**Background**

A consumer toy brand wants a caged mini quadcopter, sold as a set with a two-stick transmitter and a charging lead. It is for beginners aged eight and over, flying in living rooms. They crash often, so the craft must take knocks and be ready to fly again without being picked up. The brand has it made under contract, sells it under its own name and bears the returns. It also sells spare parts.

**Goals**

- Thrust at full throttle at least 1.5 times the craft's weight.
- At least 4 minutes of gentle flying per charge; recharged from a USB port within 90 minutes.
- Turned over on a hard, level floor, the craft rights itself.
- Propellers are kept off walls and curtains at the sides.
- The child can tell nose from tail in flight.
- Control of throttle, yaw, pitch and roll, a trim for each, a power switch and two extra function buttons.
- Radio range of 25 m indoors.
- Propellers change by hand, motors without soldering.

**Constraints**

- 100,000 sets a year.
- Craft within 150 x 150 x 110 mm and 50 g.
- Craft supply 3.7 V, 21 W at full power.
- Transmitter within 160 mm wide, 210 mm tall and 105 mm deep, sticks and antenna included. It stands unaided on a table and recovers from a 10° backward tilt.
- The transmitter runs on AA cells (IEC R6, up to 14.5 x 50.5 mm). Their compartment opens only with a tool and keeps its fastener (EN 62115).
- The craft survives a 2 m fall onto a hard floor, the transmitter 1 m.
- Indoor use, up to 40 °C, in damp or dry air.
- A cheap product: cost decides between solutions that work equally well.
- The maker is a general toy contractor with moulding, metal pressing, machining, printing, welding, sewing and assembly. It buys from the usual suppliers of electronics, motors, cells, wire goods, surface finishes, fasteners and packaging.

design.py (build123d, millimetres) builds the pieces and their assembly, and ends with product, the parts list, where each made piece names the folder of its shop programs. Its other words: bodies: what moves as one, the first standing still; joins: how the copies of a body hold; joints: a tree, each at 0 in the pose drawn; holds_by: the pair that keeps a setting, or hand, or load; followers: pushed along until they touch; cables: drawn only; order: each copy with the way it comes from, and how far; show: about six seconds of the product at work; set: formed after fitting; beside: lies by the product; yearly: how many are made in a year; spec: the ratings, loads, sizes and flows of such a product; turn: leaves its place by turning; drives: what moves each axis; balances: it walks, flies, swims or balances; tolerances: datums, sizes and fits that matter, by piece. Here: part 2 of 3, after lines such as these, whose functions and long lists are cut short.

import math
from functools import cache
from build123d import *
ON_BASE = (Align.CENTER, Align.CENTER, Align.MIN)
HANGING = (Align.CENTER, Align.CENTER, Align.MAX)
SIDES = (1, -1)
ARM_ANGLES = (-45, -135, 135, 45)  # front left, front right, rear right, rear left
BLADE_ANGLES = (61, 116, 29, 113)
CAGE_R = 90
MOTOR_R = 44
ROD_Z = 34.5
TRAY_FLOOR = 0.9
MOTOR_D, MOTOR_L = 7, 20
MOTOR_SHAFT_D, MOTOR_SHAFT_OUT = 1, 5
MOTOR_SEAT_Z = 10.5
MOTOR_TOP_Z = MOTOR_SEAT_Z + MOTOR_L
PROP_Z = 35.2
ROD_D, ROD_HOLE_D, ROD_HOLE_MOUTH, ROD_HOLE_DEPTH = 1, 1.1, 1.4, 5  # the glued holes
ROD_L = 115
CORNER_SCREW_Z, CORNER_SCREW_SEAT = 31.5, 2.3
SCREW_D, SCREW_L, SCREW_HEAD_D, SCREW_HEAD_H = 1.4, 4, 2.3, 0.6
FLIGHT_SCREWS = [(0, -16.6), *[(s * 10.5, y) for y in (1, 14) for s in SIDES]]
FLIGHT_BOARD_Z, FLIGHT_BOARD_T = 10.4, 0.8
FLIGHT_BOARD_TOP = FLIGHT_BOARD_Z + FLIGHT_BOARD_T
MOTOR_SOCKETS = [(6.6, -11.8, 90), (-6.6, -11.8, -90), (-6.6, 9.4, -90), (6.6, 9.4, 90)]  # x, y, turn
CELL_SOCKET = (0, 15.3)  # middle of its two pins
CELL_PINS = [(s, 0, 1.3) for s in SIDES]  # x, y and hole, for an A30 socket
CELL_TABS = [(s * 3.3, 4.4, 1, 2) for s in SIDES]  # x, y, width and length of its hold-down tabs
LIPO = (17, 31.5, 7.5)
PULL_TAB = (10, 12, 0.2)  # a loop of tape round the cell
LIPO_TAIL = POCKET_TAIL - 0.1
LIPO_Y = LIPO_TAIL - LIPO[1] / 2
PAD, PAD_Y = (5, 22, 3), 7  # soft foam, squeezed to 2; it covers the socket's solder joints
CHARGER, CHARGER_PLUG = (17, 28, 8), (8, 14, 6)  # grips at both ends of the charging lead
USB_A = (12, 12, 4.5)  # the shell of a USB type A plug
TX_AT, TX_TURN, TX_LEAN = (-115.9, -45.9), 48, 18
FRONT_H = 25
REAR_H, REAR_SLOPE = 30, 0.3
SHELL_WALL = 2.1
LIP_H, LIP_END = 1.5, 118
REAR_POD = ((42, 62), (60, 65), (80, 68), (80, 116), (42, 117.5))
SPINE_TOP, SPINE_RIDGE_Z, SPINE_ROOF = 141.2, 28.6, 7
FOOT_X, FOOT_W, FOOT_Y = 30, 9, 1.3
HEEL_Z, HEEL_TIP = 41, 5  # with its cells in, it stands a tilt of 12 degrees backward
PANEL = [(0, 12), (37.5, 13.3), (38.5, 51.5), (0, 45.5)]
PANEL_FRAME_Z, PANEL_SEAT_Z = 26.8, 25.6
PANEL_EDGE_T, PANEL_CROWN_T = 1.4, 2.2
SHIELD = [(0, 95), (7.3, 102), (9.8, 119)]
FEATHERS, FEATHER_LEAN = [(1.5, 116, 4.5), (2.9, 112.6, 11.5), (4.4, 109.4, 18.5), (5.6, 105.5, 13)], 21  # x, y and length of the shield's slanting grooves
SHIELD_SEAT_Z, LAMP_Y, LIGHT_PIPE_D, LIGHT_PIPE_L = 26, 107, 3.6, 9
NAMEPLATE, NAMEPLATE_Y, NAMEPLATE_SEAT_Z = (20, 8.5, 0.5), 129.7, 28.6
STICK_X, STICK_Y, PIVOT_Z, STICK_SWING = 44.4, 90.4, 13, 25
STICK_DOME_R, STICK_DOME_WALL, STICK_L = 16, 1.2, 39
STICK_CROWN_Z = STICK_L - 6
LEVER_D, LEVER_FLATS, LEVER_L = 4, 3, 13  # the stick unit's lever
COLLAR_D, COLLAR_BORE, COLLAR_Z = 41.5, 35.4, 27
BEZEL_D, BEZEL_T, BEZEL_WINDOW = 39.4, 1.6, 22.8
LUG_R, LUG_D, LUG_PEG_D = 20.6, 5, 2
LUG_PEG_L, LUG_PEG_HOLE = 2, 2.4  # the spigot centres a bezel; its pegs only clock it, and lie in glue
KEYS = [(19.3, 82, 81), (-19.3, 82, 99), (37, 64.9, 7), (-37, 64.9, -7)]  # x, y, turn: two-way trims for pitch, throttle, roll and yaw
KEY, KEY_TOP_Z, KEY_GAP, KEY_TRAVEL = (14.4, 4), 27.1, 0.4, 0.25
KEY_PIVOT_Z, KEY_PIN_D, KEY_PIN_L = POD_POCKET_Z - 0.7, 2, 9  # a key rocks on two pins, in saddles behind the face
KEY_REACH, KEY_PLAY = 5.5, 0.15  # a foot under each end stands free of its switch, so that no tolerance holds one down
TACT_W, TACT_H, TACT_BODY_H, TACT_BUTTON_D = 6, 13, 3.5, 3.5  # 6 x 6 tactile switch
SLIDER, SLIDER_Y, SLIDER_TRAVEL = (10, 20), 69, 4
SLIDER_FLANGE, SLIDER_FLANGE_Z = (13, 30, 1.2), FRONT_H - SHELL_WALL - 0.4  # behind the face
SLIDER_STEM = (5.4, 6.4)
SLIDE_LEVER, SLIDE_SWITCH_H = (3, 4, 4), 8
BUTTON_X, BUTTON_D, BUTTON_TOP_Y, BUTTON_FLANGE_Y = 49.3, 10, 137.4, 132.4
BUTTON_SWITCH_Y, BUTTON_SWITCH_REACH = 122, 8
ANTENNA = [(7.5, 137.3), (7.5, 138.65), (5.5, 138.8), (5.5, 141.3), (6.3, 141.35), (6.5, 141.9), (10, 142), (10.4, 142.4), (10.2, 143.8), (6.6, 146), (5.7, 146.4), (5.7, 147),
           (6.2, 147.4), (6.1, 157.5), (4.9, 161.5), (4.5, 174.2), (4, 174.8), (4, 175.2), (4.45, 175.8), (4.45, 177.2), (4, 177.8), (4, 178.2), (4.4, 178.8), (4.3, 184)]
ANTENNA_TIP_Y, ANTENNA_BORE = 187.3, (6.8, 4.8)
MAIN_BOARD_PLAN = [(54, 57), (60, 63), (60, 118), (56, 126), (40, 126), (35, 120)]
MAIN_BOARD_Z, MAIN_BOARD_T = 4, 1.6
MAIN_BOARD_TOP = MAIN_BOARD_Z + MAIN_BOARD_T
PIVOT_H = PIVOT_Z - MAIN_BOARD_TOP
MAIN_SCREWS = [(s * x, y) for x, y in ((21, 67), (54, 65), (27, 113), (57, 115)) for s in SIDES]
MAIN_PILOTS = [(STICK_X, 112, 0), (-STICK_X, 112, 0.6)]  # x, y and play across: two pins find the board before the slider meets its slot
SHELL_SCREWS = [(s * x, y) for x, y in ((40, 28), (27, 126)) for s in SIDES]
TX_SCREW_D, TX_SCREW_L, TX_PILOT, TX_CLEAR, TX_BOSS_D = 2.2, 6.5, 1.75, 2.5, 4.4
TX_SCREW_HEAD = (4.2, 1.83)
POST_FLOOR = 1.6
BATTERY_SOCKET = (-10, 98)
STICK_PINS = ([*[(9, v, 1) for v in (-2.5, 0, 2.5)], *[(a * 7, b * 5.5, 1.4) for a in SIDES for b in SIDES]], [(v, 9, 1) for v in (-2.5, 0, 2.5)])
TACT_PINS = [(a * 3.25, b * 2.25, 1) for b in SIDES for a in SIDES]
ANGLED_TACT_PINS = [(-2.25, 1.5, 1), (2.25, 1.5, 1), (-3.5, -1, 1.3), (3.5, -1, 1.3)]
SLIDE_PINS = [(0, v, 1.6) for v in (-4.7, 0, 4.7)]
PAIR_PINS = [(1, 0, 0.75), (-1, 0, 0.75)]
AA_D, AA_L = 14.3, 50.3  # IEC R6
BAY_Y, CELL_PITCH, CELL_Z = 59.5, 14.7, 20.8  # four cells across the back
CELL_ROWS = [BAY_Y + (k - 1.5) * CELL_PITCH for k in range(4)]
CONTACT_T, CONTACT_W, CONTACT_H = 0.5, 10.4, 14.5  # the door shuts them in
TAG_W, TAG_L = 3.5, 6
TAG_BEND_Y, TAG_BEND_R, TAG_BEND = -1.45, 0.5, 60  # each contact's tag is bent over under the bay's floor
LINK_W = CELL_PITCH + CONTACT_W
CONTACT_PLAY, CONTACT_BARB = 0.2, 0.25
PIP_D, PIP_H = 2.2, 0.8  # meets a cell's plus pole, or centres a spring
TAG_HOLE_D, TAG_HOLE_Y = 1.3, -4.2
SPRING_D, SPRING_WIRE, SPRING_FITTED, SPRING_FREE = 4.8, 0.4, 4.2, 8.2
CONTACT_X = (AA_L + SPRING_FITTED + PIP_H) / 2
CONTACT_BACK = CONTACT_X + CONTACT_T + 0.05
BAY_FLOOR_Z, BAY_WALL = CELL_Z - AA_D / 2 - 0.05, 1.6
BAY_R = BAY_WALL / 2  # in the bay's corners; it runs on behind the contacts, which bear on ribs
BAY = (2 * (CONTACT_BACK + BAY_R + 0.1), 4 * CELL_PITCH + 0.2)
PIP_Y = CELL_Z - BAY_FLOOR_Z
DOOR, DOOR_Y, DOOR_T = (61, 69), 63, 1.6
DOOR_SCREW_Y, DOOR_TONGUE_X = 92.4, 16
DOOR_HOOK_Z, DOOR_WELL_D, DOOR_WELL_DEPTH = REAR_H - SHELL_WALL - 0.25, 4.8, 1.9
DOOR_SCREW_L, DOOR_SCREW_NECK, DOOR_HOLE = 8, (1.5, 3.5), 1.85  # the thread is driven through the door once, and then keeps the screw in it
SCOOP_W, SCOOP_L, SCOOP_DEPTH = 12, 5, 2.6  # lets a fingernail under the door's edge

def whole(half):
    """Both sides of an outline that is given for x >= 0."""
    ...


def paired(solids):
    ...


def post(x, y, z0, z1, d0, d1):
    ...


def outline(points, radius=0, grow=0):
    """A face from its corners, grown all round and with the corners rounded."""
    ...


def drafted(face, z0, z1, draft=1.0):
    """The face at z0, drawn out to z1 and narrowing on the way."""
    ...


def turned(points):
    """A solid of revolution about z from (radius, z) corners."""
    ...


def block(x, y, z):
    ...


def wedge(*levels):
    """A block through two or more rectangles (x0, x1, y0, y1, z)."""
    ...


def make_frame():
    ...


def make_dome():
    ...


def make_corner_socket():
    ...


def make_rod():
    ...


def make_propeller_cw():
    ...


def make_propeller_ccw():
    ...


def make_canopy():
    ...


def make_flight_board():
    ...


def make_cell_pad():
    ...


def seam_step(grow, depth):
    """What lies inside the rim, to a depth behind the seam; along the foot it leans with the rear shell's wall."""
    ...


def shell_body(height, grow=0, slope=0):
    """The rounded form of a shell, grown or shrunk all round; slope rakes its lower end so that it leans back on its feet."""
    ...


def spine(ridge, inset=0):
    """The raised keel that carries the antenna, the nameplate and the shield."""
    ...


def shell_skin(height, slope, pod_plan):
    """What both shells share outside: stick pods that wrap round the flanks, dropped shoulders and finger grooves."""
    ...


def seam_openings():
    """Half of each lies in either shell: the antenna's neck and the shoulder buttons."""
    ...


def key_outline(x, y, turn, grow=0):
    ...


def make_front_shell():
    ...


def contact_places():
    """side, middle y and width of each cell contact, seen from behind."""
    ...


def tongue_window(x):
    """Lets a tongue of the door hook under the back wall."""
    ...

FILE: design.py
def contact_guides():
    """Lipped ribs that take the edges of the contacts, and a plain rib behind each cell's pole."""
    spans = {(side, round(y + s * (w / 2 + 1.15), 2)) for side, y, w in contact_places() for s in SIDES}
    ribs = [*[(side, y, CONTACT_X - CONTACT_PLAY - 1.05, 2.2) for side, y in sorted(spans)], *[(side, y, CONTACT_X, 0.6) for side in SIDES for y in CELL_ROWS]]
    guides = []
    for side, y, face, half in ribs:
        x0, x1 = sorted((side * face, side * (BAY[0] / 2 + 0.5)))
        guides.append(wedge((x0, x1, y - half, y + half, BAY_FLOOR_Z - 0.5), (x0 + 0.1, x1 - 0.1, y - half + 0.1, y + half - 0.1, BAY_FLOOR_Z + 9)))
    return guides


def tag_slots():
    return [block(sorted((side * (CONTACT_X - 0.7), side * CONTACT_BACK)), (y - TAG_W / 2 - 0.3, y + TAG_W / 2 + 0.3), (-1, BAY_FLOOR_Z)) for side, y, _ in contact_places()]


def heel(wall=0):
    """A foot runs on along the floor as a heel, on which the transmitter leans; with a wall, the heel's hollow."""
    w, top = FOOT_W / 2 - wall, HEEL_Z - wall
    sole = FOOT_Y + top * math.tan(math.radians(TX_LEAN))
    with BuildPart() as spur:
        add(wedge((FOOT_X - w, FOOT_X + w, FOOT_Y + 1.4 * wall, 40 - wall, 0), (FOOT_X - w + 0.6, FOOT_X + w - 0.6, sole + wall, sole + HEEL_TIP - 0.3 * wall, top)))
        fillet(spur.edges().group_by(Axis.Z)[-1], 0.4 if wall else 1.5)
    return spur.part


def nail_scoop(wall=0):
    edge, w = DOOR_Y + DOOR[1] / 2, SCOOP_W / 2 + wall
    top = REAR_H - 1 if wall else REAR_H + 0.1
    return wedge((0.7 - w, w - 0.7, edge - 1.6 - wall, edge + 1.2 + wall, REAR_H - SCOOP_DEPTH - wall), (-w, w, edge - 1.7 - wall, edge + SCOOP_L + wall, top))


def door_outline(grow=0):
    face = Face.make_rect(DOOR[0] + 2 * grow, DOOR[1] + 2 * grow, Plane((0, DOOR_Y, 0)))
    return face.fillet_2d(2 + grow, face.vertices())


def bay_outline(grow):
    return Face.make_rect(BAY[0] + 2 * grow, BAY[1] + 2 * grow, Plane((0, BAY_Y, 0)))


def bay_tub():
    """The cell bay from outside: it hangs by a radius from the door's rebate, which slopes out into the back wall."""
    seat = REAR_H - DOOR_T
    with BuildPart() as tub:
        add(drafted(bay_outline(BAY_WALL + 0.3), seat, BAY_FLOOR_Z - BAY_WALL))
        fillet(tub.edges() - tub.edges().group_by(Axis.Z)[-1], BAY_R + BAY_WALL)
        add(drafted(door_outline(2.8), REAR_H - SHELL_WALL + 0.1, seat - 1.5, 45))
        underside = tub.faces().filter_by(Plane.XY).sort_by(Axis.Z)[1]
        fillet(underside.inner_wires()[0].edges(), BAY_R)
    return tub.part


def bay_hollow():
    """The room for the cells, with its corners rounded, less the ribs between the cells and round the contacts."""
    with BuildPart() as hollow:
        add(drafted(bay_outline(0.16), REAR_H - DOOR_T + 0.1, BAY_FLOOR_Z, 0.6))
        fillet(hollow.edges() - hollow.edges().group_by(Axis.Z)[-1], BAY_R)
        add([*[drafted(Face.make_rect(40, 1.4, Plane((0, BAY_Y + k * CELL_PITCH, 0))), BAY_FLOOR_Z - 0.5, BAY_FLOOR_Z + 3.5) for k in (-1, 0, 1)], *contact_guides()], mode=Mode.SUBTRACT)
    return hollow.part


@cache
def make_rear_shell():
    """Built with its back upward."""
    # everything behind the seam
    seat, edge = REAR_H - DOOR_T, DOOR_Y - DOOR[1] / 2
    well, well_floor = lambda w, h, dy: Face.make_rect(w, h, Plane((0, DOOR_SCREW_Y + dy, 0))), seat - DOOR_WELL_DEPTH
    posts = Compound([post(x, y, 0, REAR_H, 7.4, 8.2) for x, y in SHELL_SCREWS if x > 0]) & shell_body(REAR_H, -1.4, REAR_SLOPE)
    rebate = seam_step(-0.95, LIP_H + 0.2) & block((-80, 80), (0, LIP_END + 0.3), (-5, 5))
    with BuildPart() as shell:
        add(shell_skin(REAR_H, REAR_SLOPE, REAR_POD))
        add([spine(REAR_H - 4), *paired([heel()])])
        add(shell_body(REAR_H, -SHELL_WALL, REAR_SLOPE), mode=Mode.SUBTRACT)
        add([spine(REAR_H - 6.5, SHELL_WALL), rebate, *paired([heel(SHELL_WALL)])], mode=Mode.SUBTRACT)
        # cell bay, with the door's rebate round it
        add([bay_tub(), drafted(well(10.6, 8, 1.4), seat, well_floor - 1.5), post(0, DOOR_SCREW_Y, well_floor - 8.5, seat, TX_BOSS_D, TX_BOSS_D + 0.25), nail_scoop(1.5),
             *paired(posts.solids())])
        add([drafted(door_outline(0.2), seat, REAR_H + 1, 0), drafted(well(7.6, 8, -0.2), seat + 0.1, well_floor), bay_hollow(), nail_scoop()], mode=Mode.SUBTRACT)
        add([block(sorted((side * (CONTACT_X - CONTACT_PLAY), side * CONTACT_BACK)), (y - w / 2 - CONTACT_PLAY, y + w / 2 + CONTACT_PLAY), (BAY_FLOOR_Z, seat))
             for side, y, w in contact_places()], mode=Mode.SUBTRACT)
        add([*tag_slots(),
             *paired([tongue_window(DOOR_TONGUE_X), block((DOOR_TONGUE_X - 4.25, DOOR_TONGUE_X + 4.25), (edge - 0.2, edge + 1.9), (seat - 1, REAR_H))])], mode=Mode.SUBTRACT)
        with Locations((0, DOOR_SCREW_Y, well_floor)):
            CounterSinkHole(TX_PILOT / 2, TX_PILOT / 2 + 0.3, DOOR_SCREW_L - 0.8)
        with Locations(*SHELL_SCREWS):  # the screws sit deep in the posts
            add(turned([(0, -1), (TX_CLEAR / 2, -1), (TX_CLEAR / 2, POST_FLOOR), (2.4, POST_FLOOR), (2.8, REAR_H + 2), (0, REAR_H + 2)]), mode=Mode.SUBTRACT)
        add(seam_openings(), mode=Mode.SUBTRACT)
    return shell.part


@cache
def make_battery_door():
    """Built in the rear shell's coordinates: two tongues below, one screw above."""
    seat, edge, hook = REAR_H - DOOR_T, DOOR_Y - DOOR[1] / 2, DOOR_HOOK_Z
    with BuildPart() as door:
        add(drafted(door_outline(), seat, REAR_H, 3))
        with BuildSketch(Plane.YZ.offset(DOOR_TONGUE_X), Plane.YZ.offset(-DOOR_TONGUE_X)):
            Polygon((edge + 1.4, seat), (edge, seat), (edge, hook), (edge - 2, hook), (edge - 2, hook - 1), (edge - 1.6, hook - 1.3), (edge + 1.3, hook - 1.3), align=None)
        extrude(amount=4, both=True)
        with BuildSketch(Plane.XY.offset(REAR_H)):  # thumb ribs
            with Locations(*[(0, DOOR_SCREW_Y - 8 - 2.5 * k) for k in range(4)]):
                SlotOverall(20, 1.2)
        extrude(amount=0.4)
        add(post(0, DOOR_SCREW_Y, seat - DOOR_WELL_DEPTH, seat, DOOR_WELL_D + 1.9, DOOR_WELL_D + 2.1))  # the screw's head lies sunk
        with Locations((0, DOOR_SCREW_Y, REAR_H)):
            CounterBoreHole(DOOR_HOLE / 2, DOOR_WELL_D / 2, DOOR_WELL_DEPTH)
    return door.part


@cache
def make_antenna():
    """Its axis is z, which runs up the transmitter."""
    with BuildPart() as antenna:
        with BuildSketch(Plane.XZ):
            with BuildLine():
                mouth = (ANTENNA_BORE[0] / 2, ANTENNA[0][1])
                Polyline(mouth, *ANTENNA)
                RadiusArc(ANTENNA[-1], (1, ANTENNA_TIP_Y), -3.4)
                Polyline((1, ANTENNA_TIP_Y), (0, ANTENNA_TIP_Y), (0, ANTENNA_TIP_Y - 2), (1.4, ANTENNA_TIP_Y - 2), (ANTENNA_BORE[1] / 2, ANTENNA_TIP_Y - 3.5), mouth)
            make_face()
        revolve(axis=Axis.Z)
    return antenna.part


@cache
def make_bezel():
    """Origin on the collar; a ring with four mock screws round a dish with a square window."""
    r, spigot, w = BEZEL_D / 2, COLLAR_BORE / 2 - 0.15, BEZEL_WINDOW / 2
    with BuildPart() as bezel:
        add(turned([(9, -1.7), (spigot - 0.6, -1.2), (spigot, -0.6), (spigot, 0), (r, 0), (r - 0.1, BEZEL_T - 0.5), (r - 0.6, BEZEL_T), (16.9, BEZEL_T), (16.3, 0.9),
                    (15.6, 0.9), (14.8, 0.2), (9, -0.5)]))
        with PolarLocations(LUG_R, 4, 45):
            add(turned([(0, -LUG_PEG_L), (LUG_PEG_D / 2 - 0.3, -LUG_PEG_L), (LUG_PEG_D / 2, 0.3 - LUG_PEG_L), (LUG_PEG_D / 2, 0), (LUG_D / 2, 0), (LUG_D / 2 - 0.1, BEZEL_T + 0.3),
                        (LUG_D / 2 - 0.6, BEZEL_T + 0.8), (0, BEZEL_T + 0.8)]))
        with BuildSketch(Plane.XY.offset(BEZEL_T + 0.8)):
            with PolarLocations(LUG_R, 4, 45):
                RegularPolygon(1.1, 6)
        extrude(amount=-1, mode=Mode.SUBTRACT)
        with PolarLocations(0, 4):  # ticks mark the middle of each axis
            add(wedge((12.2, 14.2, -0.12, 0.12, -0.3), (12, 14.5, -0.35, 0.35, 0.3)), mode=Mode.SUBTRACT)
        with BuildSketch() as window:
            with BuildLine():
                for k in range(4):
                    ThreePointArc(*[Vector(p).rotate(Axis.Z, 90 * k) for p in ((w - 0.4, 0.4 - w), (w, 0), (w - 0.4, w - 0.4))])
            make_face()
            fillet(window.vertices(), 2.2)
        extrude(amount=3, both=True, mode=Mode.SUBTRACT)
    return bezel.part


@cache
def make_stick():
    """Origin at the pivot: a domed skirt, a slim neck and a toothed crown for the thumb."""
    on_ball = lambda r, a: (r * math.sin(math.radians(a)), r * math.cos(math.radians(a)))
    inner, hub = STICK_DOME_R - STICK_DOME_WALL, LEVER_L - 5.5
    skirt = on_ball(STICK_DOME_R, 70)
    lining, hem = (math.sqrt(inner ** 2 - skirt[1] ** 2), skirt[1]), skirt[1] - 1.4
    with BuildPart() as stick:
        with BuildSketch(Plane.XZ):
            with BuildLine():
                ThreePointArc(skirt, on_ball(STICK_DOME_R, 45), on_ball(STICK_DOME_R, 14))
                Polyline(on_ball(STICK_DOME_R, 14), (3.3, 17.5), (2.55, STICK_CROWN_Z - 2.5), (3.1, STICK_CROWN_Z), (2.9, STICK_L - 1), (0, STICK_L - 1.5),
                         (0, STICK_L - 3.5), (0.95, STICK_L - 3.5), (1.25, hub), (3.1, hub), on_ball(inner, 12.6))
                ThreePointArc(on_ball(inner, 12.6), on_ball(inner, 45), lining)
                Polyline(lining, (lining[0] + 0.05, hem), (skirt[0] + 0.03, hem), skirt)
            make_face()
        revolve(axis=Axis.Z)
        with PolarLocations(0, 10):
            add(wedge((2, 3.7, -0.6, 0.6, STICK_CROWN_Z), (2.3, 3.5, -0.45, 0.45, STICK_L)))
        with BuildSketch(Plane.XY.offset(hub)):  # presses onto the two flats of the lever
            Circle(LEVER_D / 2 - 0.025)
            Rectangle(LEVER_D, LEVER_FLATS - 0.05, mode=Mode.INTERSECT)
        extrude(amount=LEVER_L - hub, mode=Mode.SUBTRACT)
    return stick.part


@cache
def make_trim_key():
    """A rocker with a foot over each of its two switches, which keep its pins in their saddles. Pressed at one end, it tips on the other foot."""
    flange, foot, r = KEY_PIVOT_Z, MAIN_BOARD_TOP + TACT_H + KEY_PLAY, 1.1
    with BuildPart() as key:
        add(drafted(key_outline(0, 0, 0), flange, KEY_TOP_Z))
        chamfer(key.edges().group_by(Axis.Z)[-1], 0.3)
        add(drafted(key_outline(0, 0, 0, 1), flange, flange - 1.2))
        with Locations((0, 0, flange)):
            Cylinder(KEY_PIN_D / 2, KEY_PIN_L, rotation=(90, 0, 0))
        with BuildPart(mode=Mode.PRIVATE) as toe:
            with BuildSketch(Plane.XZ):
                with BuildLine():
                    Polyline((r, foot + r), (r + 0.06, flange - 1), (0, flange - 1), (0, foot))
                    RadiusArc((0, foot), (r, foot + r), -r)
                make_face()
            revolve(axis=Axis.Z)
        with Locations(*[(s * KEY_REACH, 0) for s in SIDES]):
            add(toe.part)
        for s in SIDES:
            add(drafted(Face.make_rect(2.6, 1.8, Plane((s * 2.7, 0, 0))), flange - 1.3, KEY_TOP_Z - 1.3), mode=Mode.SUBTRACT)
    return key.part


@cache
def make_slider():
    flange, lever_top = SLIDER_FLANGE_Z, MAIN_BOARD_TOP + SLIDE_SWITCH_H + SLIDE_LEVER[2]
    plan = lambda size, radius: outline(whole([(size[0] / 2, -size[1] / 2), (size[0] / 2, size[1] / 2)]), radius)
    with BuildPart() as slider:
        with BuildSketch(Plane.YZ):  # a ramp with fine ribs, up to a thumb ridge
            ribs = [(-8 + 0.75 * k, FRONT_H + 2.5 + 0.07 * k + 0.35 * (k % 2)) for k in range(17)]
            Polygon((-11, flange), (11, flange), (11, FRONT_H + 1.9), (6.4, FRONT_H + 4.7), (5, FRONT_H + 4.7), *ribs[::-1], (-11, FRONT_H + 1.5), align=None)
        extrude(amount=6, both=True)
        add(drafted(plan(SLIDER, 2.5), flange, FRONT_H + 6, 2), mode=Mode.INTERSECT)
        add(drafted(plan(SLIDER_FLANGE, 1.5), flange, flange - SLIDER_FLANGE[2]))
        for s in SIDES:
            add(drafted(Face.make_rect(7.2, 4.6, Plane((0, s * 6.4, 0))), flange - SLIDER_FLANGE[2], FRONT_H + 0.6), mode=Mode.SUBTRACT)
        add(drafted(Face.make_rect(*SLIDER_STEM), flange - 1, lever_top - 3.5, 0.6))
        add(drafted(Face.make_rect(2.2, 3), lever_top - 1, FRONT_H + 1), mode=Mode.SUBTRACT)
        add(block(*[(0.025 - v / 2, v / 2 - 0.025) for v in SLIDE_LEVER[:2]], (lever_top - 4, lever_top)), mode=Mode.SUBTRACT)
        add(drafted(Face.make_rect(*[v + 0.7 for v in SLIDE_LEVER[:2]]), lever_top - 3.6, lever_top - 2.8, 30), mode=Mode.SUBTRACT)  # lead-in
    return slider.part


@cache
def make_shoulder_button():
    """Its axis is z, which runs up the transmitter."""
    r, top, flange, stem = BUTTON_D / 2, BUTTON_TOP_Y, BUTTON_FLANGE_Y, BUTTON_SWITCH_Y + BUTTON_SWITCH_REACH
    grip = TACT_BUTTON_D / 2 - 0.025
    with BuildPart() as button:
        with BuildSketch(Plane.XZ):
            with BuildLine():
                Polyline((2.4, top - 0.9), (r - 0.7, top - 1.1), (r - 0.1, top - 1.7), (r, flange), (r + 0.9, flange), (r + 0.88, flange - 1), (r - 1.1, flange - 1),
                         (r - 1.2, flange + 1.6), (2.75, flange + 1.6), (2.68, stem - 2.6), (grip + 0.2, stem - 2.6), (grip, stem - 2.3), (grip, stem), (1.2, stem), (1.05, top - 1.8), (0, top - 1.8), (0, top))
                RadiusArc((0, top), (2.4, top - 0.9), 3.7)
            make_face()
        revolve(axis=Axis.Z)
    return button.part


@cache
def make_panel():
    with BuildPart() as panel:
        with BuildSketch(Plane.XZ):
            with BuildLine():
                Polyline((-40, PANEL_EDGE_T), (-40, 0), (40, 0), (40, PANEL_EDGE_T))
                ThreePointArc((40, PANEL_EDGE_T), (0, PANEL_CROWN_T), (-40, PANEL_EDGE_T))
            make_face()
        extrude(amount=-60)
        add(drafted(outline(whole(PANEL), 2.5), 0, 3, 5), mode=Mode.INTERSECT)
    return panel.part


@cache
def make_shield():
    ridge = SPINE_RIDGE_Z - SHIELD_SEAT_Z + 0.7
    with BuildPart() as shield:
        with BuildSketch(Plane.XZ):
            Polygon((-10, 0), (10, 0), (10, 1.5), (0, ridge), (-10, 1.5), align=None)
        extrude(amount=-125)
        add(drafted(outline(whole(SHIELD), 0.4), 0, 4, 3), mode=Mode.INTERSECT)
        with BuildPart(mode=Mode.PRIVATE) as feathers:
            with BuildSketch(Plane((0, 0, ridge + 0.05), x_dir=(10, 0, 1.5 - ridge), z_dir=(ridge - 1.5, 0, 10))):
                for x, y, length in FEATHERS:
                    with Locations((x, y)):
                        Rectangle(0.9, length, rotation=-FEATHER_LEAN)
            extrude(amount=-0.35, taper=40)
        add(paired(feathers.solids()), mode=Mode.SUBTRACT)
        with Locations((0, LAMP_Y, 0)):  # light pipe, over the indicator
            Cone(LIGHT_PIPE_D / 2 - 0.3, LIGHT_PIPE_D / 2, LIGHT_PIPE_L, align=HANGING)
    return shield.part


@cache
def make_nameplate():
    with BuildPart() as plate:
        with BuildSketch():
            RectangleRounded(*NAMEPLATE[:2], 0.6)
        extrude(amount=NAMEPLATE[2])
    return plate.part


def trim_switches():
    """x, y and turn of the two switches under each trim key; their legs lie to the key's sides."""
    return [(x + s * KEY_REACH * math.cos(math.radians(a)), y + s * KEY_REACH * math.sin(math.radians(a)), a + 90) for x, y, a in KEYS for s in SIDES]


def main_board_parts():
    """Reference, place, turn and legs of the parts that stand in the main board's holes."""
    return [*[(f"RV{2 * k + n + 1}", (s * STICK_X, STICK_Y), 0, pins) for k, s in enumerate(SIDES) for n, pins in enumerate(STICK_PINS)],
            *[(f"SW{k + 1}", (x, y), turn, TACT_PINS) for k, (x, y, turn) in enumerate(trim_switches())],
            *[(f"SW{k + 9}", (s * BUTTON_X, BUTTON_SWITCH_Y), 0, ANGLED_TACT_PINS) for k, s in enumerate(SIDES)],
            ("SW11", (0, SLIDER_Y + SLIDER_TRAVEL / 2), 0, SLIDE_PINS), ("J1", BATTERY_SOCKET, 0, PAIR_PINS)]


@cache
def make_main_board():
    with BuildPart() as board:
        with BuildSketch():
            add(outline(whole(MAIN_BOARD_PLAN), 1.5))
            with Locations(*MAIN_SCREWS):
                Circle(TX_CLEAR / 2, mode=Mode.SUBTRACT)
            for x, y, play in MAIN_PILOTS:
                with Locations((x, y)):
                    SlotCenterToCenter(play, TX_CLEAR, mode=Mode.SUBTRACT) if play else Circle(TX_CLEAR / 2, mode=Mode.SUBTRACT)
            for _, place, turn, pins in main_board_parts():
                for u, v, d in pins:
                    with Locations(Location(place, turn) * Location((u, v))):
                        Circle(d / 2, mode=Mode.SUBTRACT)
        extrude(amount=MAIN_BOARD_T)
    return board.part


def contact_plan(width):
    """Corners as (x, y, radius). A barb on each edge steadies it in its slot."""
    w = width / 2
    half = [(TAG_W / 2, -TAG_L, 0.5), (TAG_W / 2, 0, 0.5), (w, 0, 0.8), (w, 2.5, 0), (w + CONTACT_BARB, 4, 0), (w + CONTACT_BARB, 4.8, 0), (w, 4.8, 0), (w, CONTACT_H, 0.8)]
    return half + [(-x, y, r) for x, y, r in reversed(half)]


def contact_blank(width, pips, hole=False):
    """As stamped, with its tag straight; y = 0 stands on the bay's floor."""
    corners = contact_plan(width)
    with BuildPart() as plate:
        with BuildSketch() as blank:
            Polygon(*[(x, y) for x, y, _ in corners], align=None)
            for x, y, radius in corners:
                if radius:
                    fillet(blank.vertices().sort_by_distance((x, y, 0))[0], radius)
            if hole:
                with Locations((0, TAG_HOLE_Y)):
                    Circle(TAG_HOLE_D / 2, mode=Mode.SUBTRACT)
        extrude(amount=CONTACT_T)
        for z, mode in ((0, Mode.ADD), (CONTACT_T, Mode.SUBTRACT)):
            with Locations(*[(x, PIP_Y, z) for x in pips]):
                Cone(PIP_D / 2, PIP_D / 2 + PIP_H, PIP_H, align=HANGING, mode=mode)
    return plate.part


TAG_AXIS = Axis((0, TAG_BEND_Y, CONTACT_T + TAG_BEND_R), (-1, 0, 0))
TAG_ALLOWANCE = math.radians(TAG_BEND) * (TAG_BEND_R + CONTACT_T / 2)
BENT_TAG = Pos(TAG_AXIS.position) * Rot(-TAG_BEND, 0, 0) * Pos(Vector(0, TAG_ALLOWANCE) - TAG_AXIS.position)


def contact(blank):
    """As fitted, with its tag bent over."""
    tip = blank & block((-TAG_W, TAG_W), (-TAG_L - 1, TAG_BEND_Y - TAG_ALLOWANCE), (-1, 1))
    with BuildPart() as plate:
        add(blank)
        split(bisect_by=Plane((0, TAG_BEND_Y, 0), z_dir=(0, 1, 0)))
        revolve(plate.faces().sort_by(Axis.Y)[0], TAG_AXIS, TAG_BEND)
        add(tip.moved(BENT_TAG))
    return plate.part


def link_blank():
    return contact_blank(LINK_W, [s * CELL_PITCH / 2 for s in SIDES])


def end_blank():
    return contact_blank(CONTACT_W, [0], hole=True)


@cache
def make_link_contact():
    """Joins two cells in series"""
    return contact(link_blank())


@cache
def make_end_contact():
    """A lead is soldered into its tag"""
    return contact(end_blank())


@cache
def make_cell_spring():
    with BuildPart() as spring:
        Cylinder(SPRING_D / 2, SPRING_FITTED, align=ON_BASE)
        Cylinder(SPRING_D / 2 - SPRING_WIRE, SPRING_FITTED, align=ON_BASE, mode=Mode.SUBTRACT)
    return spring.part


# ---- Bought parts ----

@cache
def make_motor_can():
    """The front face lies on z = 0. Inside: tube magnet, hollow coil, commutator and two sintered bushes."""
    with BuildPart() as can:
        Cylinder(MOTOR_D / 2, MOTOR_L, align=HANGING)
        fillet(can.edges().group_by(Axis.Z)[-1], 0.4)
        Cylinder(1.25, 0.5, align=ON_BASE)
        with Locations((0, 0, -MOTOR_L)):
            Cylinder(MOTOR_D / 2 - 0.5, 0.8, mode=Mode.SUBTRACT)  # the brush plate lies inside the rim
        with Locations((0, 0, 0.5)):
            Hole(MOTOR_SHAFT_D / 2 + 0.03, MOTOR_L - 1.5)
    return can.part


@cache
def make_motor_shaft():
    with BuildPart() as shaft:
        with Locations((0, 0, MOTOR_SHAFT_OUT)):
            Cylinder(MOTOR_SHAFT_D / 2, MOTOR_SHAFT_OUT + MOTOR_L - 3, align=HANGING)
        chamfer(shaft.edges().group_by(Axis.Z)[-1], 0.1)
    return shaft.part


def screw(d, length, head_d, head_h, point):
    with BuildPart() as part:
        add(turned([(0, -length), (0.15 * d, -length), (d / 2, point - length), (d / 2, 0), (head_d / 2, 0), (head_d / 2, 0.58 * head_h), (0.34 * head_d, head_h), (0, head_h)]))
        with BuildSketch(Plane.XY.offset(head_h)):
            Rectangle(0.55 * head_d, 0.13 * head_d)
            Rectangle(0.13 * head_d, 0.55 * head_d)
        extrude(amount=-0.6 * head_h, mode=Mode.SUBTRACT)
    return part.part


@cache
def make_micro_screw():
    return screw(SCREW_D, SCREW_L, SCREW_HEAD_D, SCREW_HEAD_H, 0.5)


@cache
def make_case_screw():
    return screw(TX_SCREW_D, TX_SCREW_L, *TX_SCREW_HEAD, 1.76)


@cache
def make_door_screw():
    neck_d, neck_l = DOOR_SCREW_NECK
    with BuildPart() as captive:
        add(screw(TX_SCREW_D, DOOR_SCREW_L, *TX_SCREW_HEAD, 1.2))
        add(turned([(neck_d / 2, 0), (TX_SCREW_D, 0), (TX_SCREW_D, -neck_l), (neck_d / 2, -neck_l)]), mode=Mode.SUBTRACT)
    return captive.part


@cache
def make_lipo():
    with BuildPart() as cell:
        Box(*LIPO, align=ON_BASE)
        fillet(cell.edges().filter_by(Axis.Y), 1.2)
        fillet(cell.faces().sort_by(Axis.Y)[0].edges(), 0.6)
        with Locations((0, (LIPO[1] + PULL_TAB[1]) / 2, 1)):
            Box(*PULL_TAB)
    return cell.part


@cache
def make_aa_cell():
    r = AA_D / 2
    with BuildPart() as cell:
        add(turned([(0, 0), (r - 0.4, 0), (r, 0.5), (r, AA_L - 1.7), (r - 0.4, AA_L - 1.2), (2.55, AA_L - 1.2), (2.55, AA_L), (0, AA_L)]))
    return cell.part


@cache
def make_motor_socket():
    """1.2 mm pitch; the plug drops in from above and its leads leave toward -y."""
    with BuildPart() as socket:
        Box(4.2, 4.5, 1.5, align=ON_BASE)
        add([block((-1.5, 1.5), (-1.8, 1.6), (0.25, 2)), block((-1, 1), (-2.3, -1.8), (0.8, 2))], mode=Mode.SUBTRACT)
        add(block((1, 1.5), (1.1, 1.6), (0.25, 1.5)))  # key
    return socket.part

@cache
def make_motor_plug():
    with BuildPart() as plug:
        add([block((-1.52, 1.52), (-1.82, 1.62), (0.25, 1.7)), block((-1, 1), (-2.6, -1.8), (0.8, 1.7))])
        add(block((1, 2), (1.1, 2), (0.25, 1.7)), mode=Mode.SUBTRACT)
    return plug.part


@cache
def make_cell_socket():
    """A30 (mates with BT2.0), two 1 mm pins at 2.0 mm pitch, side entry from +y; the origin lies between the pins."""
    with BuildPart() as socket:
        add(block((-3.05, 3.05), (-1.2, 6.2), (0, 3.9)))
        add([block((-2.45, 2.45), (1.4, 7), (0.55, 3.35)), block((-0.6, 0.6), (2.5, 7), (3, 5))], mode=Mode.SUBTRACT)
        add(legs(CELL_PINS, FLIGHT_BOARD_T + 0.1))  # clipped flush, clear of the cell
        for x, y, w, length in CELL_TABS:
            with Locations((x, y, 0)):
                Box(w, length, 0.3, align=ON_BASE)
    return socket.part


@cache
def make_cell_plug():
    with BuildPart() as plug:
        add(block((-2.47, 2.47), (1.4, 7.2), (0.53, 3.37)))
        add([block((-2.8, 2.8), (7.2, 13), (0.4, 3.6)), block((-0.5, 0.5), (3, 7.2), (3, 3.8))])
        add([block((-3.1, 3.1), (y, y + 0.8), (0.2, 3.8)) for y in (8.6, 10.4, 12.2)])  # ribs for the fingers
    return plug.part


@cache
def make_charger():
    """The USB end of the charging lead, with its charge controller and lamp inside; the plug points to -y."""
    w, length, h = CHARGER
    with BuildPart() as charger:
        Box(w, length, h, align=ON_BASE)
        chamfer(charger.edges().filter_by(Axis.Z).group_by(Axis.Y)[-1], 3.5)
        fillet(charger.edges().group_by(Axis.Z)[0] + charger.edges().group_by(Axis.Z)[-1], 0.8)
        with Locations((0, 0, h)):
            Box(7, 10, 0.8, mode=Mode.SUBTRACT)  # the lamp's window
        with Locations((0, -(length + USB_A[1]) / 2, h / 2)):
            Box(*USB_A)
            with Locations((0, -1.5, 0.975)):
                Box(11.4, 9, 1.95, mode=Mode.SUBTRACT)
    return charger.part


@cache
def make_charger_plug():
    """The lead's other end: an A30 socket in a moulded grip, which points to -y."""
    _, length, h = CHARGER_PLUG
    with BuildPart() as plug:
        Box(*CHARGER_PLUG, align=ON_BASE)
        fillet(plug.edges().filter_by(Axis.Y), 1.2)
        with Locations((0, -length / 2 - 2.4, h / 2)):
            Box(6.1, 4.8, 3.9)
            Box(4.9, 4.8, 2.8, mode=Mode.SUBTRACT)
            with Locations((0, -0.55, -1.7)):
                Box(1.2, 3.7, 0.8, mode=Mode.SUBTRACT)  # keyway, underneath as it lies, so that red meets red
    return plug.part


@cache
def make_power_socket():
    """PH, two pins at 2.0 mm pitch, side entry from +y; the origin lies between the pins."""
    with BuildPart() as socket:
        add(block((-2.95, 2.95), (-1.35, 6.25), (0, 4.8)))
        add([block((-2.4, 2.4), (1.4, 7), (0.55, 4.25)), block((-0.6, 0.6), (2.5, 7), (4, 5))], mode=Mode.SUBTRACT)
        with Locations(*[(x, y, 0) for x, y, _ in PAIR_PINS]):
            Box(0.5, 0.5, 1.8, align=HANGING)
    return socket.part


@cache
def make_power_plug():
    with BuildPart() as plug:
        add(block((-2.42, 2.42), (1.4, 8.3), (0.53, 4.27)))
        add([block((-2.9, 2.9), (7.4, 8.3), (0.2, 4.7)), block((-0.5, 0.5), (3, 7.4), (4, 4.7))])
    return plug.part


def legs(pins, length=3):
    return [Solid.make_cylinder(0.35 * d, length + 0.5, Plane((x, y, -length))) for x, y, d in pins]


@cache
def make_stick_unit_base():
    """Steel frame on the board, with a 10k track on two of its sides; the centring spring lies in its floor, undrawn."""
    with BuildPart() as base:
        Box(15, 15, PIVOT_H + 3.5, align=ON_BASE)
        add([block((7.5, 10.5), (-4.7, 4.7), (0, PIVOT_H + 4)), block((-4.7, 4.7), (7.5, 10.5), (0, PIVOT_H + 4))])
        add(block((-6.5, 6.5), (-6.5, 6.5), (1.5, 20)), mode=Mode.SUBTRACT)
        with Locations(Location((0, 0, PIVOT_H), (0, 90, 0))):
            Cylinder(1.25, 17, mode=Mode.SUBTRACT)
        add(legs(STICK_PINS[0] + STICK_PINS[1]))
    return base.part


@cache
def make_stick_unit_yoke():
    with BuildPart() as yoke:
        Box(12.8, 7.6, 4)
        Cylinder(1.2, 15, rotation=(0, 90, 0))
        Box(9.6, 4.2, 5, mode=Mode.SUBTRACT)
        Cylinder(0.85, 8, rotation=(90, 0, 0), mode=Mode.SUBTRACT)
    return yoke.part


@cache
def make_stick_unit_lever():
    with BuildPart() as lever:
        with Locations((0, 0, -2.5)):
            Cylinder(LEVER_D / 2, LEVER_L + 2.5, align=ON_BASE)
        chamfer(lever.edges().group_by(Axis.Z)[-1], 0.3)
        for s in SIDES:
            add(block((-3, 3), sorted((s * LEVER_FLATS / 2, s * 3)), (6, 20)), mode=Mode.SUBTRACT)
        Cylinder(0.8, 7.6, rotation=(90, 0, 0))
    return lever.part


@cache
def make_tact_body():
    side, pin = TACT_W / 2, TACT_PINS[0][0]
    leg = [(side - 0.3, 1), (side - 0.3, 1.3), (pin + 0.15, 1.3), (pin + 0.15, 0), (pin + 0.25, -1), (pin + 0.15, -2), (pin + 0.1, -3.5),
           (pin - 0.1, -3.5), (pin - 0.15, -2), (pin - 0.05, -1), (pin - 0.15, 0), (pin - 0.15, 1)]  # kinked, so that it holds until it is soldered
    with BuildPart() as body:
        Box(TACT_W, TACT_W, TACT_BODY_H - 0.4, align=ON_BASE)
        with Locations((0, 0, TACT_BODY_H - 0.2)):
            Box(TACT_W - 0.3, TACT_W - 0.3, 0.4)  # the steel cover
        with Locations((0, 0, TACT_BODY_H + 0.1)), GridLocations(0.76 * TACT_W, 0.76 * TACT_W, 2, 2):
            Cylinder(0.07 * TACT_W, 0.2)  # the pegs that rivet it on
        with Locations((0, 0, TACT_BODY_H)):
            Cylinder(TACT_BUTTON_D / 2 + 0.1, 2.6, mode=Mode.SUBTRACT)
        for s in SIDES:
            with BuildSketch(Plane.XZ.offset(s * TACT_PINS[0][1])):
                Polygon(*leg, align=None)
                mirror(about=Plane.YZ)
            extrude(amount=0.35, both=True)
    return body.part


@cache
def make_tact_button():
    with BuildPart() as button:
        with Locations((0, 0, TACT_BODY_H - 0.8)):
            Cylinder(TACT_BUTTON_D / 2, TACT_H - TACT_BODY_H + 0.8, align=ON_BASE)
        chamfer(button.edges().group_by(Axis.Z)[-1], 0.15)
    return button.part


@cache
def make_angled_tact_body():
    """Its button points to +y, level with the board."""
    with BuildPart() as body:
        add(block((-3.7, 3.7), (-1.5, 3.5), (0, 7.2)))
        with Locations(Location((0, 3.5, MAIN_BOARD_Z), (-90, 0, 0))):
            Hole(TACT_BUTTON_D / 2 + 0.05, 2 + KEY_TRAVEL)
        add(legs(ANGLED_TACT_PINS))
    return body.part


@cache
def make_angled_tact_button():
    with BuildPart() as button:
        with Locations(Location((0, 1.5, MAIN_BOARD_Z), (-90, 0, 0))):
            Cylinder(TACT_BUTTON_D / 2, BUTTON_SWITCH_REACH - 1.5, align=ON_BASE)
        chamfer(button.edges().group_by(Axis.Y)[-1], 0.15)
    return button.part


@cache
def make_slide_switch_body():
    """The lever slides along x."""
    with BuildPart() as body:
        Box(12.3, 6.5, SLIDE_SWITCH_H, align=ON_BASE)
        with Locations((0, 0, 0.8)):
            Box(12.7, 6.9, SLIDE_SWITCH_H - 0.8, align=ON_BASE)  # steel frame folded round the base
        with Locations((0, 0, SLIDE_SWITCH_H)):
            Box(SLIDE_LEVER[1] + SLIDER_TRAVEL + 0.2, SLIDE_LEVER[0] + 0.2, 2, mode=Mode.SUBTRACT)
        with Locations(*[(along, 0, -1.2) for _, along, _ in SLIDE_PINS]):
            Box(1.2, 0.4, 4)
    return body.part


@cache
def make_slide_switch_lever():
    with BuildPart() as lever:
        with Locations((-SLIDER_TRAVEL / 2, 0, SLIDE_SWITCH_H - 0.95)):
            Box(SLIDE_LEVER[1], SLIDE_LEVER[0], SLIDE_LEVER[2] + 0.95, align=ON_BASE)
        chamfer(lever.edges().group_by(Axis.Z)[-1], 0.2)
    return lever.part


# ---- Places ----
ARMS = [Rot(0, 0, a) for a in ARM_ANGLES]
MOTORS = [a * Pos(MOTOR_R, 0, MOTOR_TOP_Z) for a in ARMS]
PROPS = [Pos(m.position.X, m.position.Y, PROP_Z) * Rot(0, 0, a) for m, a in zip(MOTORS, BLADE_ANGLES)]
MOTOR_PLUGS = [Pos(x, y, FLIGHT_BOARD_TOP) * Rot(0, 0, a) for x, y, a in MOTOR_SOCKETS]
CELL_PLUG = Pos(*CELL_SOCKET, FLIGHT_BOARD_TOP)

TX = Pos(*TX_AT, -FOOT_Y * math.cos(math.radians(TX_LEAN))) * Rot(0, 0, TX_TURN) * Rot(90 - TX_LEAN, 0, 0)
BACK = TX * Rot(0, 180, 0)
UPRIGHT = Rot(-90, 0, 0)
PIVOTS = [TX * Pos(s * STICK_X, STICK_Y, PIVOT_Z) for s in SIDES]
KEY_PLACES = [TX * Pos(x, y, 0) * Rot(0, 0, a) for x, y, a in KEYS]
KEY_SWITCHES = [TX * Pos(x, y, MAIN_BOARD_TOP) * Rot(0, 0, a) for x, y, a in trim_switches()]
BUTTON_SWITCHES = [TX * Pos(s * BUTTON_X, BUTTON_SWITCH_Y, MAIN_BOARD_Z) * Rot(0, 180, 0) for s in SIDES]
POWER_SWITCH_PLACE = TX * Pos(0, SLIDER_Y + SLIDER_TRAVEL / 2, MAIN_BOARD_TOP) * Rot(0, 0, 90)
BATTERY_PLUG = TX * Pos(*BATTERY_SOCKET, MAIN_BOARD_Z) * Rot(180, 0, 0)
CONTACTS = [BACK * Location(Plane((s * CONTACT_X, y, BAY_FLOOR_Z), x_dir=(0, s, 0), z_dir=(s, 0, 0))) for s, y, _ in contact_places()]
SPRINGS = [BACK * Pos(s * CONTACT_X, y, CELL_Z) * Rot(0, -90 * s, 0) for y, s in zip(CELL_ROWS, SIDES * 2)]

BEHIND_TX = Pos(*TX_AT, 0) * Rot(0, 0, TX_TURN)
CHARGER_PLACE, CHARGER_PLUG_PLACE = BEHIND_TX * Pos(5, 72, 0), BEHIND_TX * Pos(32, 68, 0)

if __name__ == "__main__":
    assembly = Compound(children=[
        Location() * make_frame(),  # Frame-1
        *[m * make_motor_can() for m in MOTORS],  # Motor can
        *[m * make_motor_shaft() for m in MOTORS],  # Motor shaft
        PROPS[0] * make_propeller_cw(),  # Orange propeller CW-1
        PROPS[1] * make_propeller_ccw(),  # Orange propeller CCW-1
        PROPS[2] * make_propeller_cw(),  # Black propeller CW-1
        PROPS[3] * make_propeller_ccw(),  # Black propeller CCW-1
        *[a * Pos(CAGE_R, 0, ROD_Z) * make_corner_socket() for a in ARMS],  # Corner socket
        *[a * Rot(0, 0, -45) * Pos(CAGE_R / math.sqrt(2), 0, ROD_Z) * Rot(90, 0, 0) * make_rod() for a in ARMS],  # Bracing rod
        *[a * Pos(CAGE_R + CORNER_SCREW_SEAT, 0, CORNER_SCREW_Z) * Rot(0, 90, 0) * make_micro_screw() for a in ARMS],  # Corner screw
        Rot(0, 0, 45) * make_dome(),  # Dome-1
        Location() * make_canopy(),  # Canopy-1
        Pos(0, 0, FLIGHT_BOARD_Z) * make_flight_board(),  # Flight board-1
        *[Pos(x, y, FLIGHT_BOARD_TOP) * make_micro_screw() for x, y in FLIGHT_SCREWS],  # Flight board screw
        *[p * make_motor_socket() for p in MOTOR_PLUGS],  # Motor socket
        *[p * make_motor_plug() for p in MOTOR_PLUGS],  # Motor plug
        CELL_PLUG * make_cell_socket(),  # Cell socket-1
        CELL_PLUG * make_cell_plug(),  # Cell plug-1
        Pos(0, LIPO_Y, TRAY_FLOOR) * make_lipo(),  # Flight cell-1
        Pos(0, PAD_Y, FLIGHT_BOARD_Z - PAD[2]) * make_cell_pad(),  # Cell pad-1
        TX * make_front_shell(),  # Front shell-1
        BACK * make_rear_shell(),  # Rear shell-1
        TX * UPRIGHT * make_antenna(),  # Antenna stub-1
        *[TX * Pos(s * STICK_X, STICK_Y, COLLAR_Z) * make_bezel() for s in SIDES],  # Bezel
        TX * Pos(0, 0, PANEL_SEAT_Z) * make_panel(),  # Lower panel-1
        TX * Pos(0, 0, SHIELD_SEAT_Z) * make_shield(),  # Shield lens-1
        TX * Pos(0, NAMEPLATE_Y, NAMEPLATE_SEAT_Z) * make_nameplate(),  # Nameplate-1
        TX * Pos(0, 0, MAIN_BOARD_Z) * make_main_board(),  # Main board-1
        *[TX * Pos(x, y, MAIN_BOARD_Z) * Rot(180, 0, 0) * make_case_screw() for x, y in MAIN_SCREWS],  # Main board screw
        PIVOTS[0] * Pos(0, 0, -PIVOT_H) * make_stick_unit_base(),  # Stick unit base-1
        PIVOTS[0] * make_stick_unit_yoke(),  # Stick unit yoke-1
        PIVOTS[0] * make_stick_unit_lever(),  # Stick unit lever-1
        PIVOTS[1] * Pos(0, 0, -PIVOT_H) * make_stick_unit_base(),  # Throttle unit base-1
        PIVOTS[1] * make_stick_unit_yoke(),  # Throttle unit yoke-1
        PIVOTS[1] * make_stick_unit_lever(),  # Throttle unit lever-1
        *[p * make_stick() for p in PIVOTS],  # Stick
        *[p * make_tact_body() for p in KEY_SWITCHES],  # Trim switch body
        *[p * make_tact_button() for p in KEY_SWITCHES],  # Trim switch button
        *[p * make_trim_key() for p in KEY_PLACES],  # Trim key
        *[p * make_angled_tact_body() for p in BUTTON_SWITCHES],  # Shoulder switch body
        *[p * make_angled_tact_button() for p in BUTTON_SWITCHES],  # Shoulder switch button
        *[TX * Pos(s * BUTTON_X, 0, 0) * UPRIGHT * make_shoulder_button() for s in SIDES],  # Shoulder button
        POWER_SWITCH_PLACE * make_slide_switch_body(),  # Power switch body-1
        POWER_SWITCH_PLACE * make_slide_switch_lever(),  # Power switch lever-1
        TX * Pos(0, SLIDER_Y, 0) * make_slider(),  # Power slider-1
        BATTERY_PLUG * make_power_socket(),  # Power socket-1
        BATTERY_PLUG * make_power_plug(),  # Power plug-1
        *[p * make_end_contact() for p in CONTACTS[:2]],  # End contact
        *[p * make_link_contact() for p in CONTACTS[2:]],  # Link contact
        *[p * make_cell_spring() for p in SPRINGS],  # Cell spring
        *[p * Pos(0, 0, SPRING_FITTED) * make_aa_cell() for p in SPRINGS],  # AA cell
        BACK * make_battery_door(),  # Battery door-1
        BACK * Pos(0, DOOR_SCREW_Y, REAR_H - DOOR_WELL_DEPTH) * make_door_screw(),  # Door screw-1
        *[BACK * Pos(x, y, POST_FLOOR) * make_case_screw() for x, y in SHELL_SCREWS],  # Shell screw
        CHARGER_PLACE * make_charger(),  # USB charger-1
        CHARGER_PLUG_PLACE * make_charger_plug(),  # Charger socket-1
    ])


def at(place, x=0, y=0, z=0):
    return [round(v, 3) for v in (place * Pos(x, y, z)).position]


def way(place, x, y, z):
    return [round(v, 6) for v in ((place * Pos(x, y, z)).position - place.position).normalized()]


def copies(name, count, first=1):
    return [f"{name}-{k}" for k in range(first, first + count)]


def put(names, direction, travel):
    return {"put": names if isinstance(names, list) else [names], "from": direction, "travel": travel}


def cable(d, colour, *points):
    """points: place, position and heading in that place's coordinates."""
    return {"d": d, "finish": f"{colour} plastic", "through": [["chassis", at(p, *spot), way(p, *heading)] for p, spot, heading in points]}


def motor_lead(k, side, colour):
    """Out of the brush plate and the holder's slit, along the arm's groove, in under the canopy's rim and up to the motor's plug."""
    t, (x, y, _) = 0.34 * side, MOTOR_SOCKETS[k]
    out = math.copysign(1, x)
    riser = (11.1 * out, y + 0.7 * (y > 0) + t * out, FLIGHT_BOARD_TOP - 0.2)
    return cable(0.6, colour, (ARMS[k], (MOTOR_R, t, MOTOR_SEAT_Z + 0.4), (0, 0, -1)), (ARMS[k], (MOTOR_R - 2.6, t, 8), (-1, 0, -0.35)), (ARMS[k], (36, t, 5.6), (-1, 0, -0.25)),
                 (ARMS[k], (27, t, 4.4), (-1, 0, 0)), (ARMS[k], (23.3, t, 6.3), (-1, 0, 1.05)), (ARMS[k], (19.5, t, 8.9), (-1, 0, 0)), (Location(), riser, (-0.25 * out, 0, 1)),
                 (MOTOR_PLUGS[k], (0.6 * side, -2.6, 1.25), (0, 1, 0)))


def cell_lead(side, colour):
    """Loops out behind the canopy, from the flight cell to its plug."""
    here, drop = Location(), 0.7 * side
    return cable(1.2, colour, (here, (side, LIPO_TAIL, 5.2), (0, 1, 0)), (here, (6, 24.6 - drop, 6.4), (1, 0.1, 0.25)), (here, (13, 24.6 - drop, 8.4 - drop), (1, 0, 0.15)),
                 (here, (17 + drop, 27.5, 9.6 - drop), (0, 1, 0.2)), (here, (12, 31.5 + drop, 10.6 - drop), (-1, 0.25, 0.2)), (here, (4.5, 33 - drop, 12.4), (-1, 0, 0.2)),
                 (CELL_PLUG, (side, 13, 2), (0, -1, 0)))


def bay_lead(contact, side, colour):
    """From an end contact's tag, between the bay and the main board, to the battery plug; the loop lets the shells be laid open."""
    r = 9 + 1.5 * side
    return cable(1.2, colour, (CONTACTS[contact] * BENT_TAG, (0, TAG_HOLE_Y, CONTACT_T / 2), (0, 0, -1)), (TX, (8, 70 - r, -7), (1, 0, 0)), (TX, (8 + r, 70, -6), (0, 1, 0.15)),
                 (TX, (6, 70 + r, -3), (-1, 0, 0.15)), (BATTERY_PLUG, (side, 8.3, 2.4), (0, -1, 0)))


def charging_lead(side, colour):
    d, r = 1.2, 13.5 + 0.8 * side
    return cable(d, colour, (CHARGER_PLACE, (-side, CHARGER[1] / 2, CHARGER[2] / 2), (0, 1, 0)), (BEHIND_TX, (18.5 - r, 110, d / 2), (0, 1, 0)), (BEHIND_TX, (18.5, 110 + r, d / 2), (1, 0, 0)),
                 (BEHIND_TX, (18.5 + r, 110, d / 2), (0, -1, 0)), (CHARGER_PLUG_PLACE, (side, CHARGER_PLUG[1] / 2, CHARGER_PLUG[2] / 2), (0, -1, 0)))


def moulded(folder, material, finish):
    return {"folder": folder, "material": material, "finish": finish}


def bought(name, material, finish, grams, **more):
    return {"bought": name, "material": material, "finish": finish, "grams": grams, **more}


def tapping(d, pitch, length, grams, neck=0):
    return bought(f"{'captive waisted ' if neck else ''}thread-forming screw {d} x {length}, pan head, cross recess", "steel", "nickel", grams,
                  threads=[{"male": True, "d": d, "pitch": -pitch, "from": [0, 0, -neck], "to": [0, 0, -length]}])


UP, DOWN, FACE, BEHIND, TOP = [0, 0, 1], [0, 0, -1], way(TX, 0, 0, 1), way(TX, 0, 0, -1), way(TX, 0, 1, 0)
ROTORS = ["front left rotor", "front right rotor", "rear right rotor", "rear left rotor"]
PROP_NAMES = ["Orange propeller CW-1", "Orange propeller CCW-1", "Black propeller CW-1", "Black propeller CCW-1"]
SPINS = (-1, 1, -1, 1)
STICK_AXES = [("pitch", "roll"), ("throttle", "yaw")]
TRIMS = ["pitch trim", "throttle trim", "roll trim", "yaw trim"]
TRIM_ENDS = [f"{name} {end}" for name in TRIMS for end in ("plus", "minus")]
SHOULDERS = ["flip button", "headless button"]
ORANGE, CHARCOAL = "#f0702c plastic", "#38393c plastic"
MOTOR = "coreless motor 7 x 20, shaft 1, 3.7 V, 48000 rpm"
UNITS = {"Stick unit": "joystick unit, two axes, two 10k potentiometers, both spring centred",
         "Throttle unit": "joystick unit, two axes, two 10k potentiometers, one held by friction, one spring centred"}
TRIM_SWITCH = "tactile switch 6 x 6 x 13, through-hole, 1.6 N"
SHOULDER_SWITCH = "tactile switch 6 x 6, right angle, through-hole, 1.6 N"
CHARGING_LEAD = "USB charging lead for one lithium polymer cell, 4.2 V, 250 mA, with charge controller, lamp and A30 socket"
POWER_SWITCH = "slide switch SPDT, 12.7 x 6.9, 4 mm travel, lever 4"

product = {
    "name": "Caged mini quadcopter with transmitter",
    "yearly": 100000,
    "pieces": {
        "Frame": moulded("frame", "PA6", "black plastic"),
        "Dome": moulded("dome", "PA6", ORANGE),
        "Corner socket": moulded("corner_socket", "PA6", ORANGE),
        "Canopy": moulded("canopy", "PP", ORANGE),
        "Orange propeller CW": moulded("propeller_cw", "PP", ORANGE),
        "Orange propeller CCW": moulded("propeller_ccw", "PP", ORANGE),
        "Black propeller CW": moulded("propeller_cw", "PP", "black plastic"),
        "Black propeller CCW": moulded("propeller_ccw", "PP", "black plastic"),
        "Flight board": {"folder": "flight_board", "material": "FR4", "finish": "green"},
        "Cell pad": {"folder": "cell_pad", "material": "foam", "finish": "black foam"},
        "Bracing rod": bought(f"pultruded carbon fibre rod {ROD_D} x {ROD_L}", "carbon fibre", "dark grey plastic", 0.14),
        "Motor can": bought(MOTOR, "steel, nickel plated", "nickel", 3.31),
        "Motor shaft": bought(MOTOR, "stainless steel", "steel", 0.18),
        "Motor socket": bought("wire-to-board socket, 2 pins, 1.2 mm pitch, 3 A", "PA6", "white plastic", 0.04),
        "Motor plug": bought("wire-to-board plug, 2 pins, 1.2 mm pitch, keyed, 3 A", "PA6", "white plastic", 0.03),
        "Cell socket": bought("A30 socket, 2 pins, 2.0 mm pitch, side entry, with solder tabs, 15 A", "PA6", "white plastic", 0.25),
        "Cell plug": bought("A30 plug, 2 pins, 2.0 mm pitch, keyed, 15 A", "PA6", "white plastic", 0.3),
        "Flight cell": bought("lithium polymer pouch cell 751730, 3.7 V, 250 mAh, 30C (60C burst), with protection board, thermistor and pull tab",
                              "foil pouch, lithium polymer", "silver foil", 7.5),
        "USB charger": bought(CHARGING_LEAD, "ABS", "black plastic", 4),
        "Charger socket": bought(CHARGING_LEAD, "PA6", "black plastic", 0.9),
        "Corner screw": tapping(SCREW_D, 0.45, SCREW_L, 0.05),
        "Flight board screw": tapping(SCREW_D, 0.45, SCREW_L, 0.05),
        "Front shell": moulded("front_shell", "ABS", CHARCOAL),
        "Rear shell": moulded("rear_shell", "ABS", CHARCOAL),
        "Battery door": moulded("battery_door", "ABS", CHARCOAL),
        "Antenna stub": moulded("antenna", "ABS", CHARCOAL),
        "Bezel": moulded("bezel", "ABS", "chrome"),
        "Shoulder button": moulded("shoulder_button", "ABS", "chrome"),
        "Stick": moulded("stick", "ABS", "black plastic"),
        "Trim key": moulded("trim_key", "ABS", "black plastic"),
        "Power slider": moulded("slider", "ABS", "black plastic"),
        "Lower panel": moulded("panel", "SAN", "#17130f plastic"),
        "Shield lens": moulded("shield", "SAN", "#c8481e plastic"),
        "Nameplate": {"folder": "nameplate", "material": "PC", "finish": "#c8481e plastic"},
        "Main board": {"folder": "main_board", "material": "FR4", "finish": "green"},
        "End contact": {"folder": "end_contact", "material": "brass C260", "finish": "nickel", "set": True},
        "Link contact": {"folder": "link_contact", "material": "brass C260", "finish": "nickel", "set": True},
        "Cell spring": {"folder": "cell_spring", "material": "spring steel", "finish": "nickel"},
        "AA cell": {"bought": "CELL AA", "grams": 23},
        "Power socket": bought("PH socket, 2 pins, 2.0 mm pitch, side entry, 2 A", "PA6", "white plastic", 0.17),
        "Power plug": bought("PH plug, 2 pins, 2.0 mm pitch, keyed, 2 A", "PA6", "white plastic", 0.12),
        **{f"{unit} base": bought(name, "zinc steel", "zinc steel", 4) for unit, name in UNITS.items()},
        **{f"{unit} yoke": bought(name, "acetal", "white plastic", 0.3) for unit, name in UNITS.items()},
        **{f"{unit} lever": bought(name, "zinc", "steel", 1.2) for unit, name in UNITS.items()},
        "Trim switch body": bought(TRIM_SWITCH, "PA6", "black plastic", 0.25),
        "Trim switch button": bought(TRIM_SWITCH, "acetal", "grey plastic", 0.15),
        "Shoulder switch body": bought(SHOULDER_SWITCH, "PA6", "black plastic", 0.5),
        "Shoulder switch button": bought(SHOULDER_SWITCH, "acetal", "grey plastic", 0.09),
        "Power switch body": bought(POWER_SWITCH, "zinc steel", "zinc steel", 1.54),
        "Power switch lever": bought(POWER_SWITCH, "acetal", "black plastic", 0.1),
        **{name: {"bought": f"TAPPING {TX_SCREW_D}x{TX_SCREW_L}"} for name in ("Main board screw", "Shell screw")},
        "Door screw": tapping(TX_SCREW_D, 0.8, DOOR_SCREW_L, 0.3, neck=DOOR_SCREW_NECK[1]),
    },
    "bodies": {
        "chassis": ["Frame-1"],
        **{name: [f"Motor shaft-{k + 1}", PROP_NAMES[k]] for k, name in enumerate(ROTORS)},
        **{f"{fore} yoke": [f"{unit} yoke-1"] for unit, (fore, _) in zip(UNITS, STICK_AXES)},
        **{f"{across} stick": [f"{unit} lever-1", f"Stick-{k + 1}"] for k, (unit, (_, across)) in enumerate(zip(UNITS, STICK_AXES))},
        **{name: [f"Trim key-{k + 1}"] for k, name in enumerate(TRIMS)},
        **{name: [f"Trim switch button-{k + 1}"] for k, name in enumerate(TRIM_ENDS)},
        **{name: [f"Shoulder switch button-{k + 1}", f"Shoulder button-{k + 1}"] for k, name in enumerate(SHOULDERS)},
        "power slider": ["Power switch lever-1", "Power slider-1"],
    },
    "joins": [
        *[[can, "Frame-1", how] for can in copies("Motor can", 4) for how in ("press", "snap")],  # crush ribs and claws
        *[[prop, shaft, "press"] for prop, shaft in zip(PROP_NAMES, copies("Motor shaft", 4))],
        *[["Dome-1", socket, "glue"] for socket in copies("Corner socket", 4)],
        *[[f"Bracing rod-{k + 1}", f"Corner socket-{(k + n) % 4 + 1}", "glue"] for k in range(4) for n in (0, 1)],
        ["Canopy-1", "Frame-1", "snap"],
        ["Cell pad-1", "Flight board-1", "glue"],
        ["Flight cell-1", "Frame-1", "snap"],  # the foam pad presses it down behind the tray's lips
        *[[part, "Flight board-1", "solder"] for part in [*copies("Motor socket", 4), "Cell socket-1"]],
        *[[f"{kind} plug-{k + 1}", f"{kind} socket-{k + 1}", "press"] for kind, count in (("Motor", 4), ("Cell", 1), ("Power", 1)) for k in range(count)],
        *[[part, "Front shell-1", "glue"] for part in ("Bezel-1", "Bezel-2", "Lower panel-1", "Shield lens-1", "Nameplate-1")],
        *[[part, "Main board-1", "solder"] for part in [*[f"{unit} base-1" for unit in UNITS], *copies("Trim switch body", len(TRIM_ENDS)), *copies("Shoulder switch body", 2),
                                                           "Power switch body-1", "Power socket-1"]],
        # the shells and bezels shut these caps in, so none hangs on its press fit alone
        *[[f"Stick-{k + 1}", f"{unit} lever-1", "press"] for k, unit in enumerate(UNITS)],
        *[[f"{cap}-{k + 1}", f"{stem}-{k + 1}", "press"] for cap, stem, count in (("Shoulder button", "Shoulder switch button", 2), ("Power slider", "Power switch lever", 1))
          for k in range(count)],
        *[[plate, "Rear shell-1", how] for plate in [*copies("End contact", 2), *copies("Link contact", 3)] for how in ("press", "stake")],  # barbs and bent tags
        *[[spring, plate, "solder"] for spring, plate in zip(copies("Cell spring", 4), ("End contact-1", "Link contact-2", "Link contact-1", "Link contact-3"))],
    ],
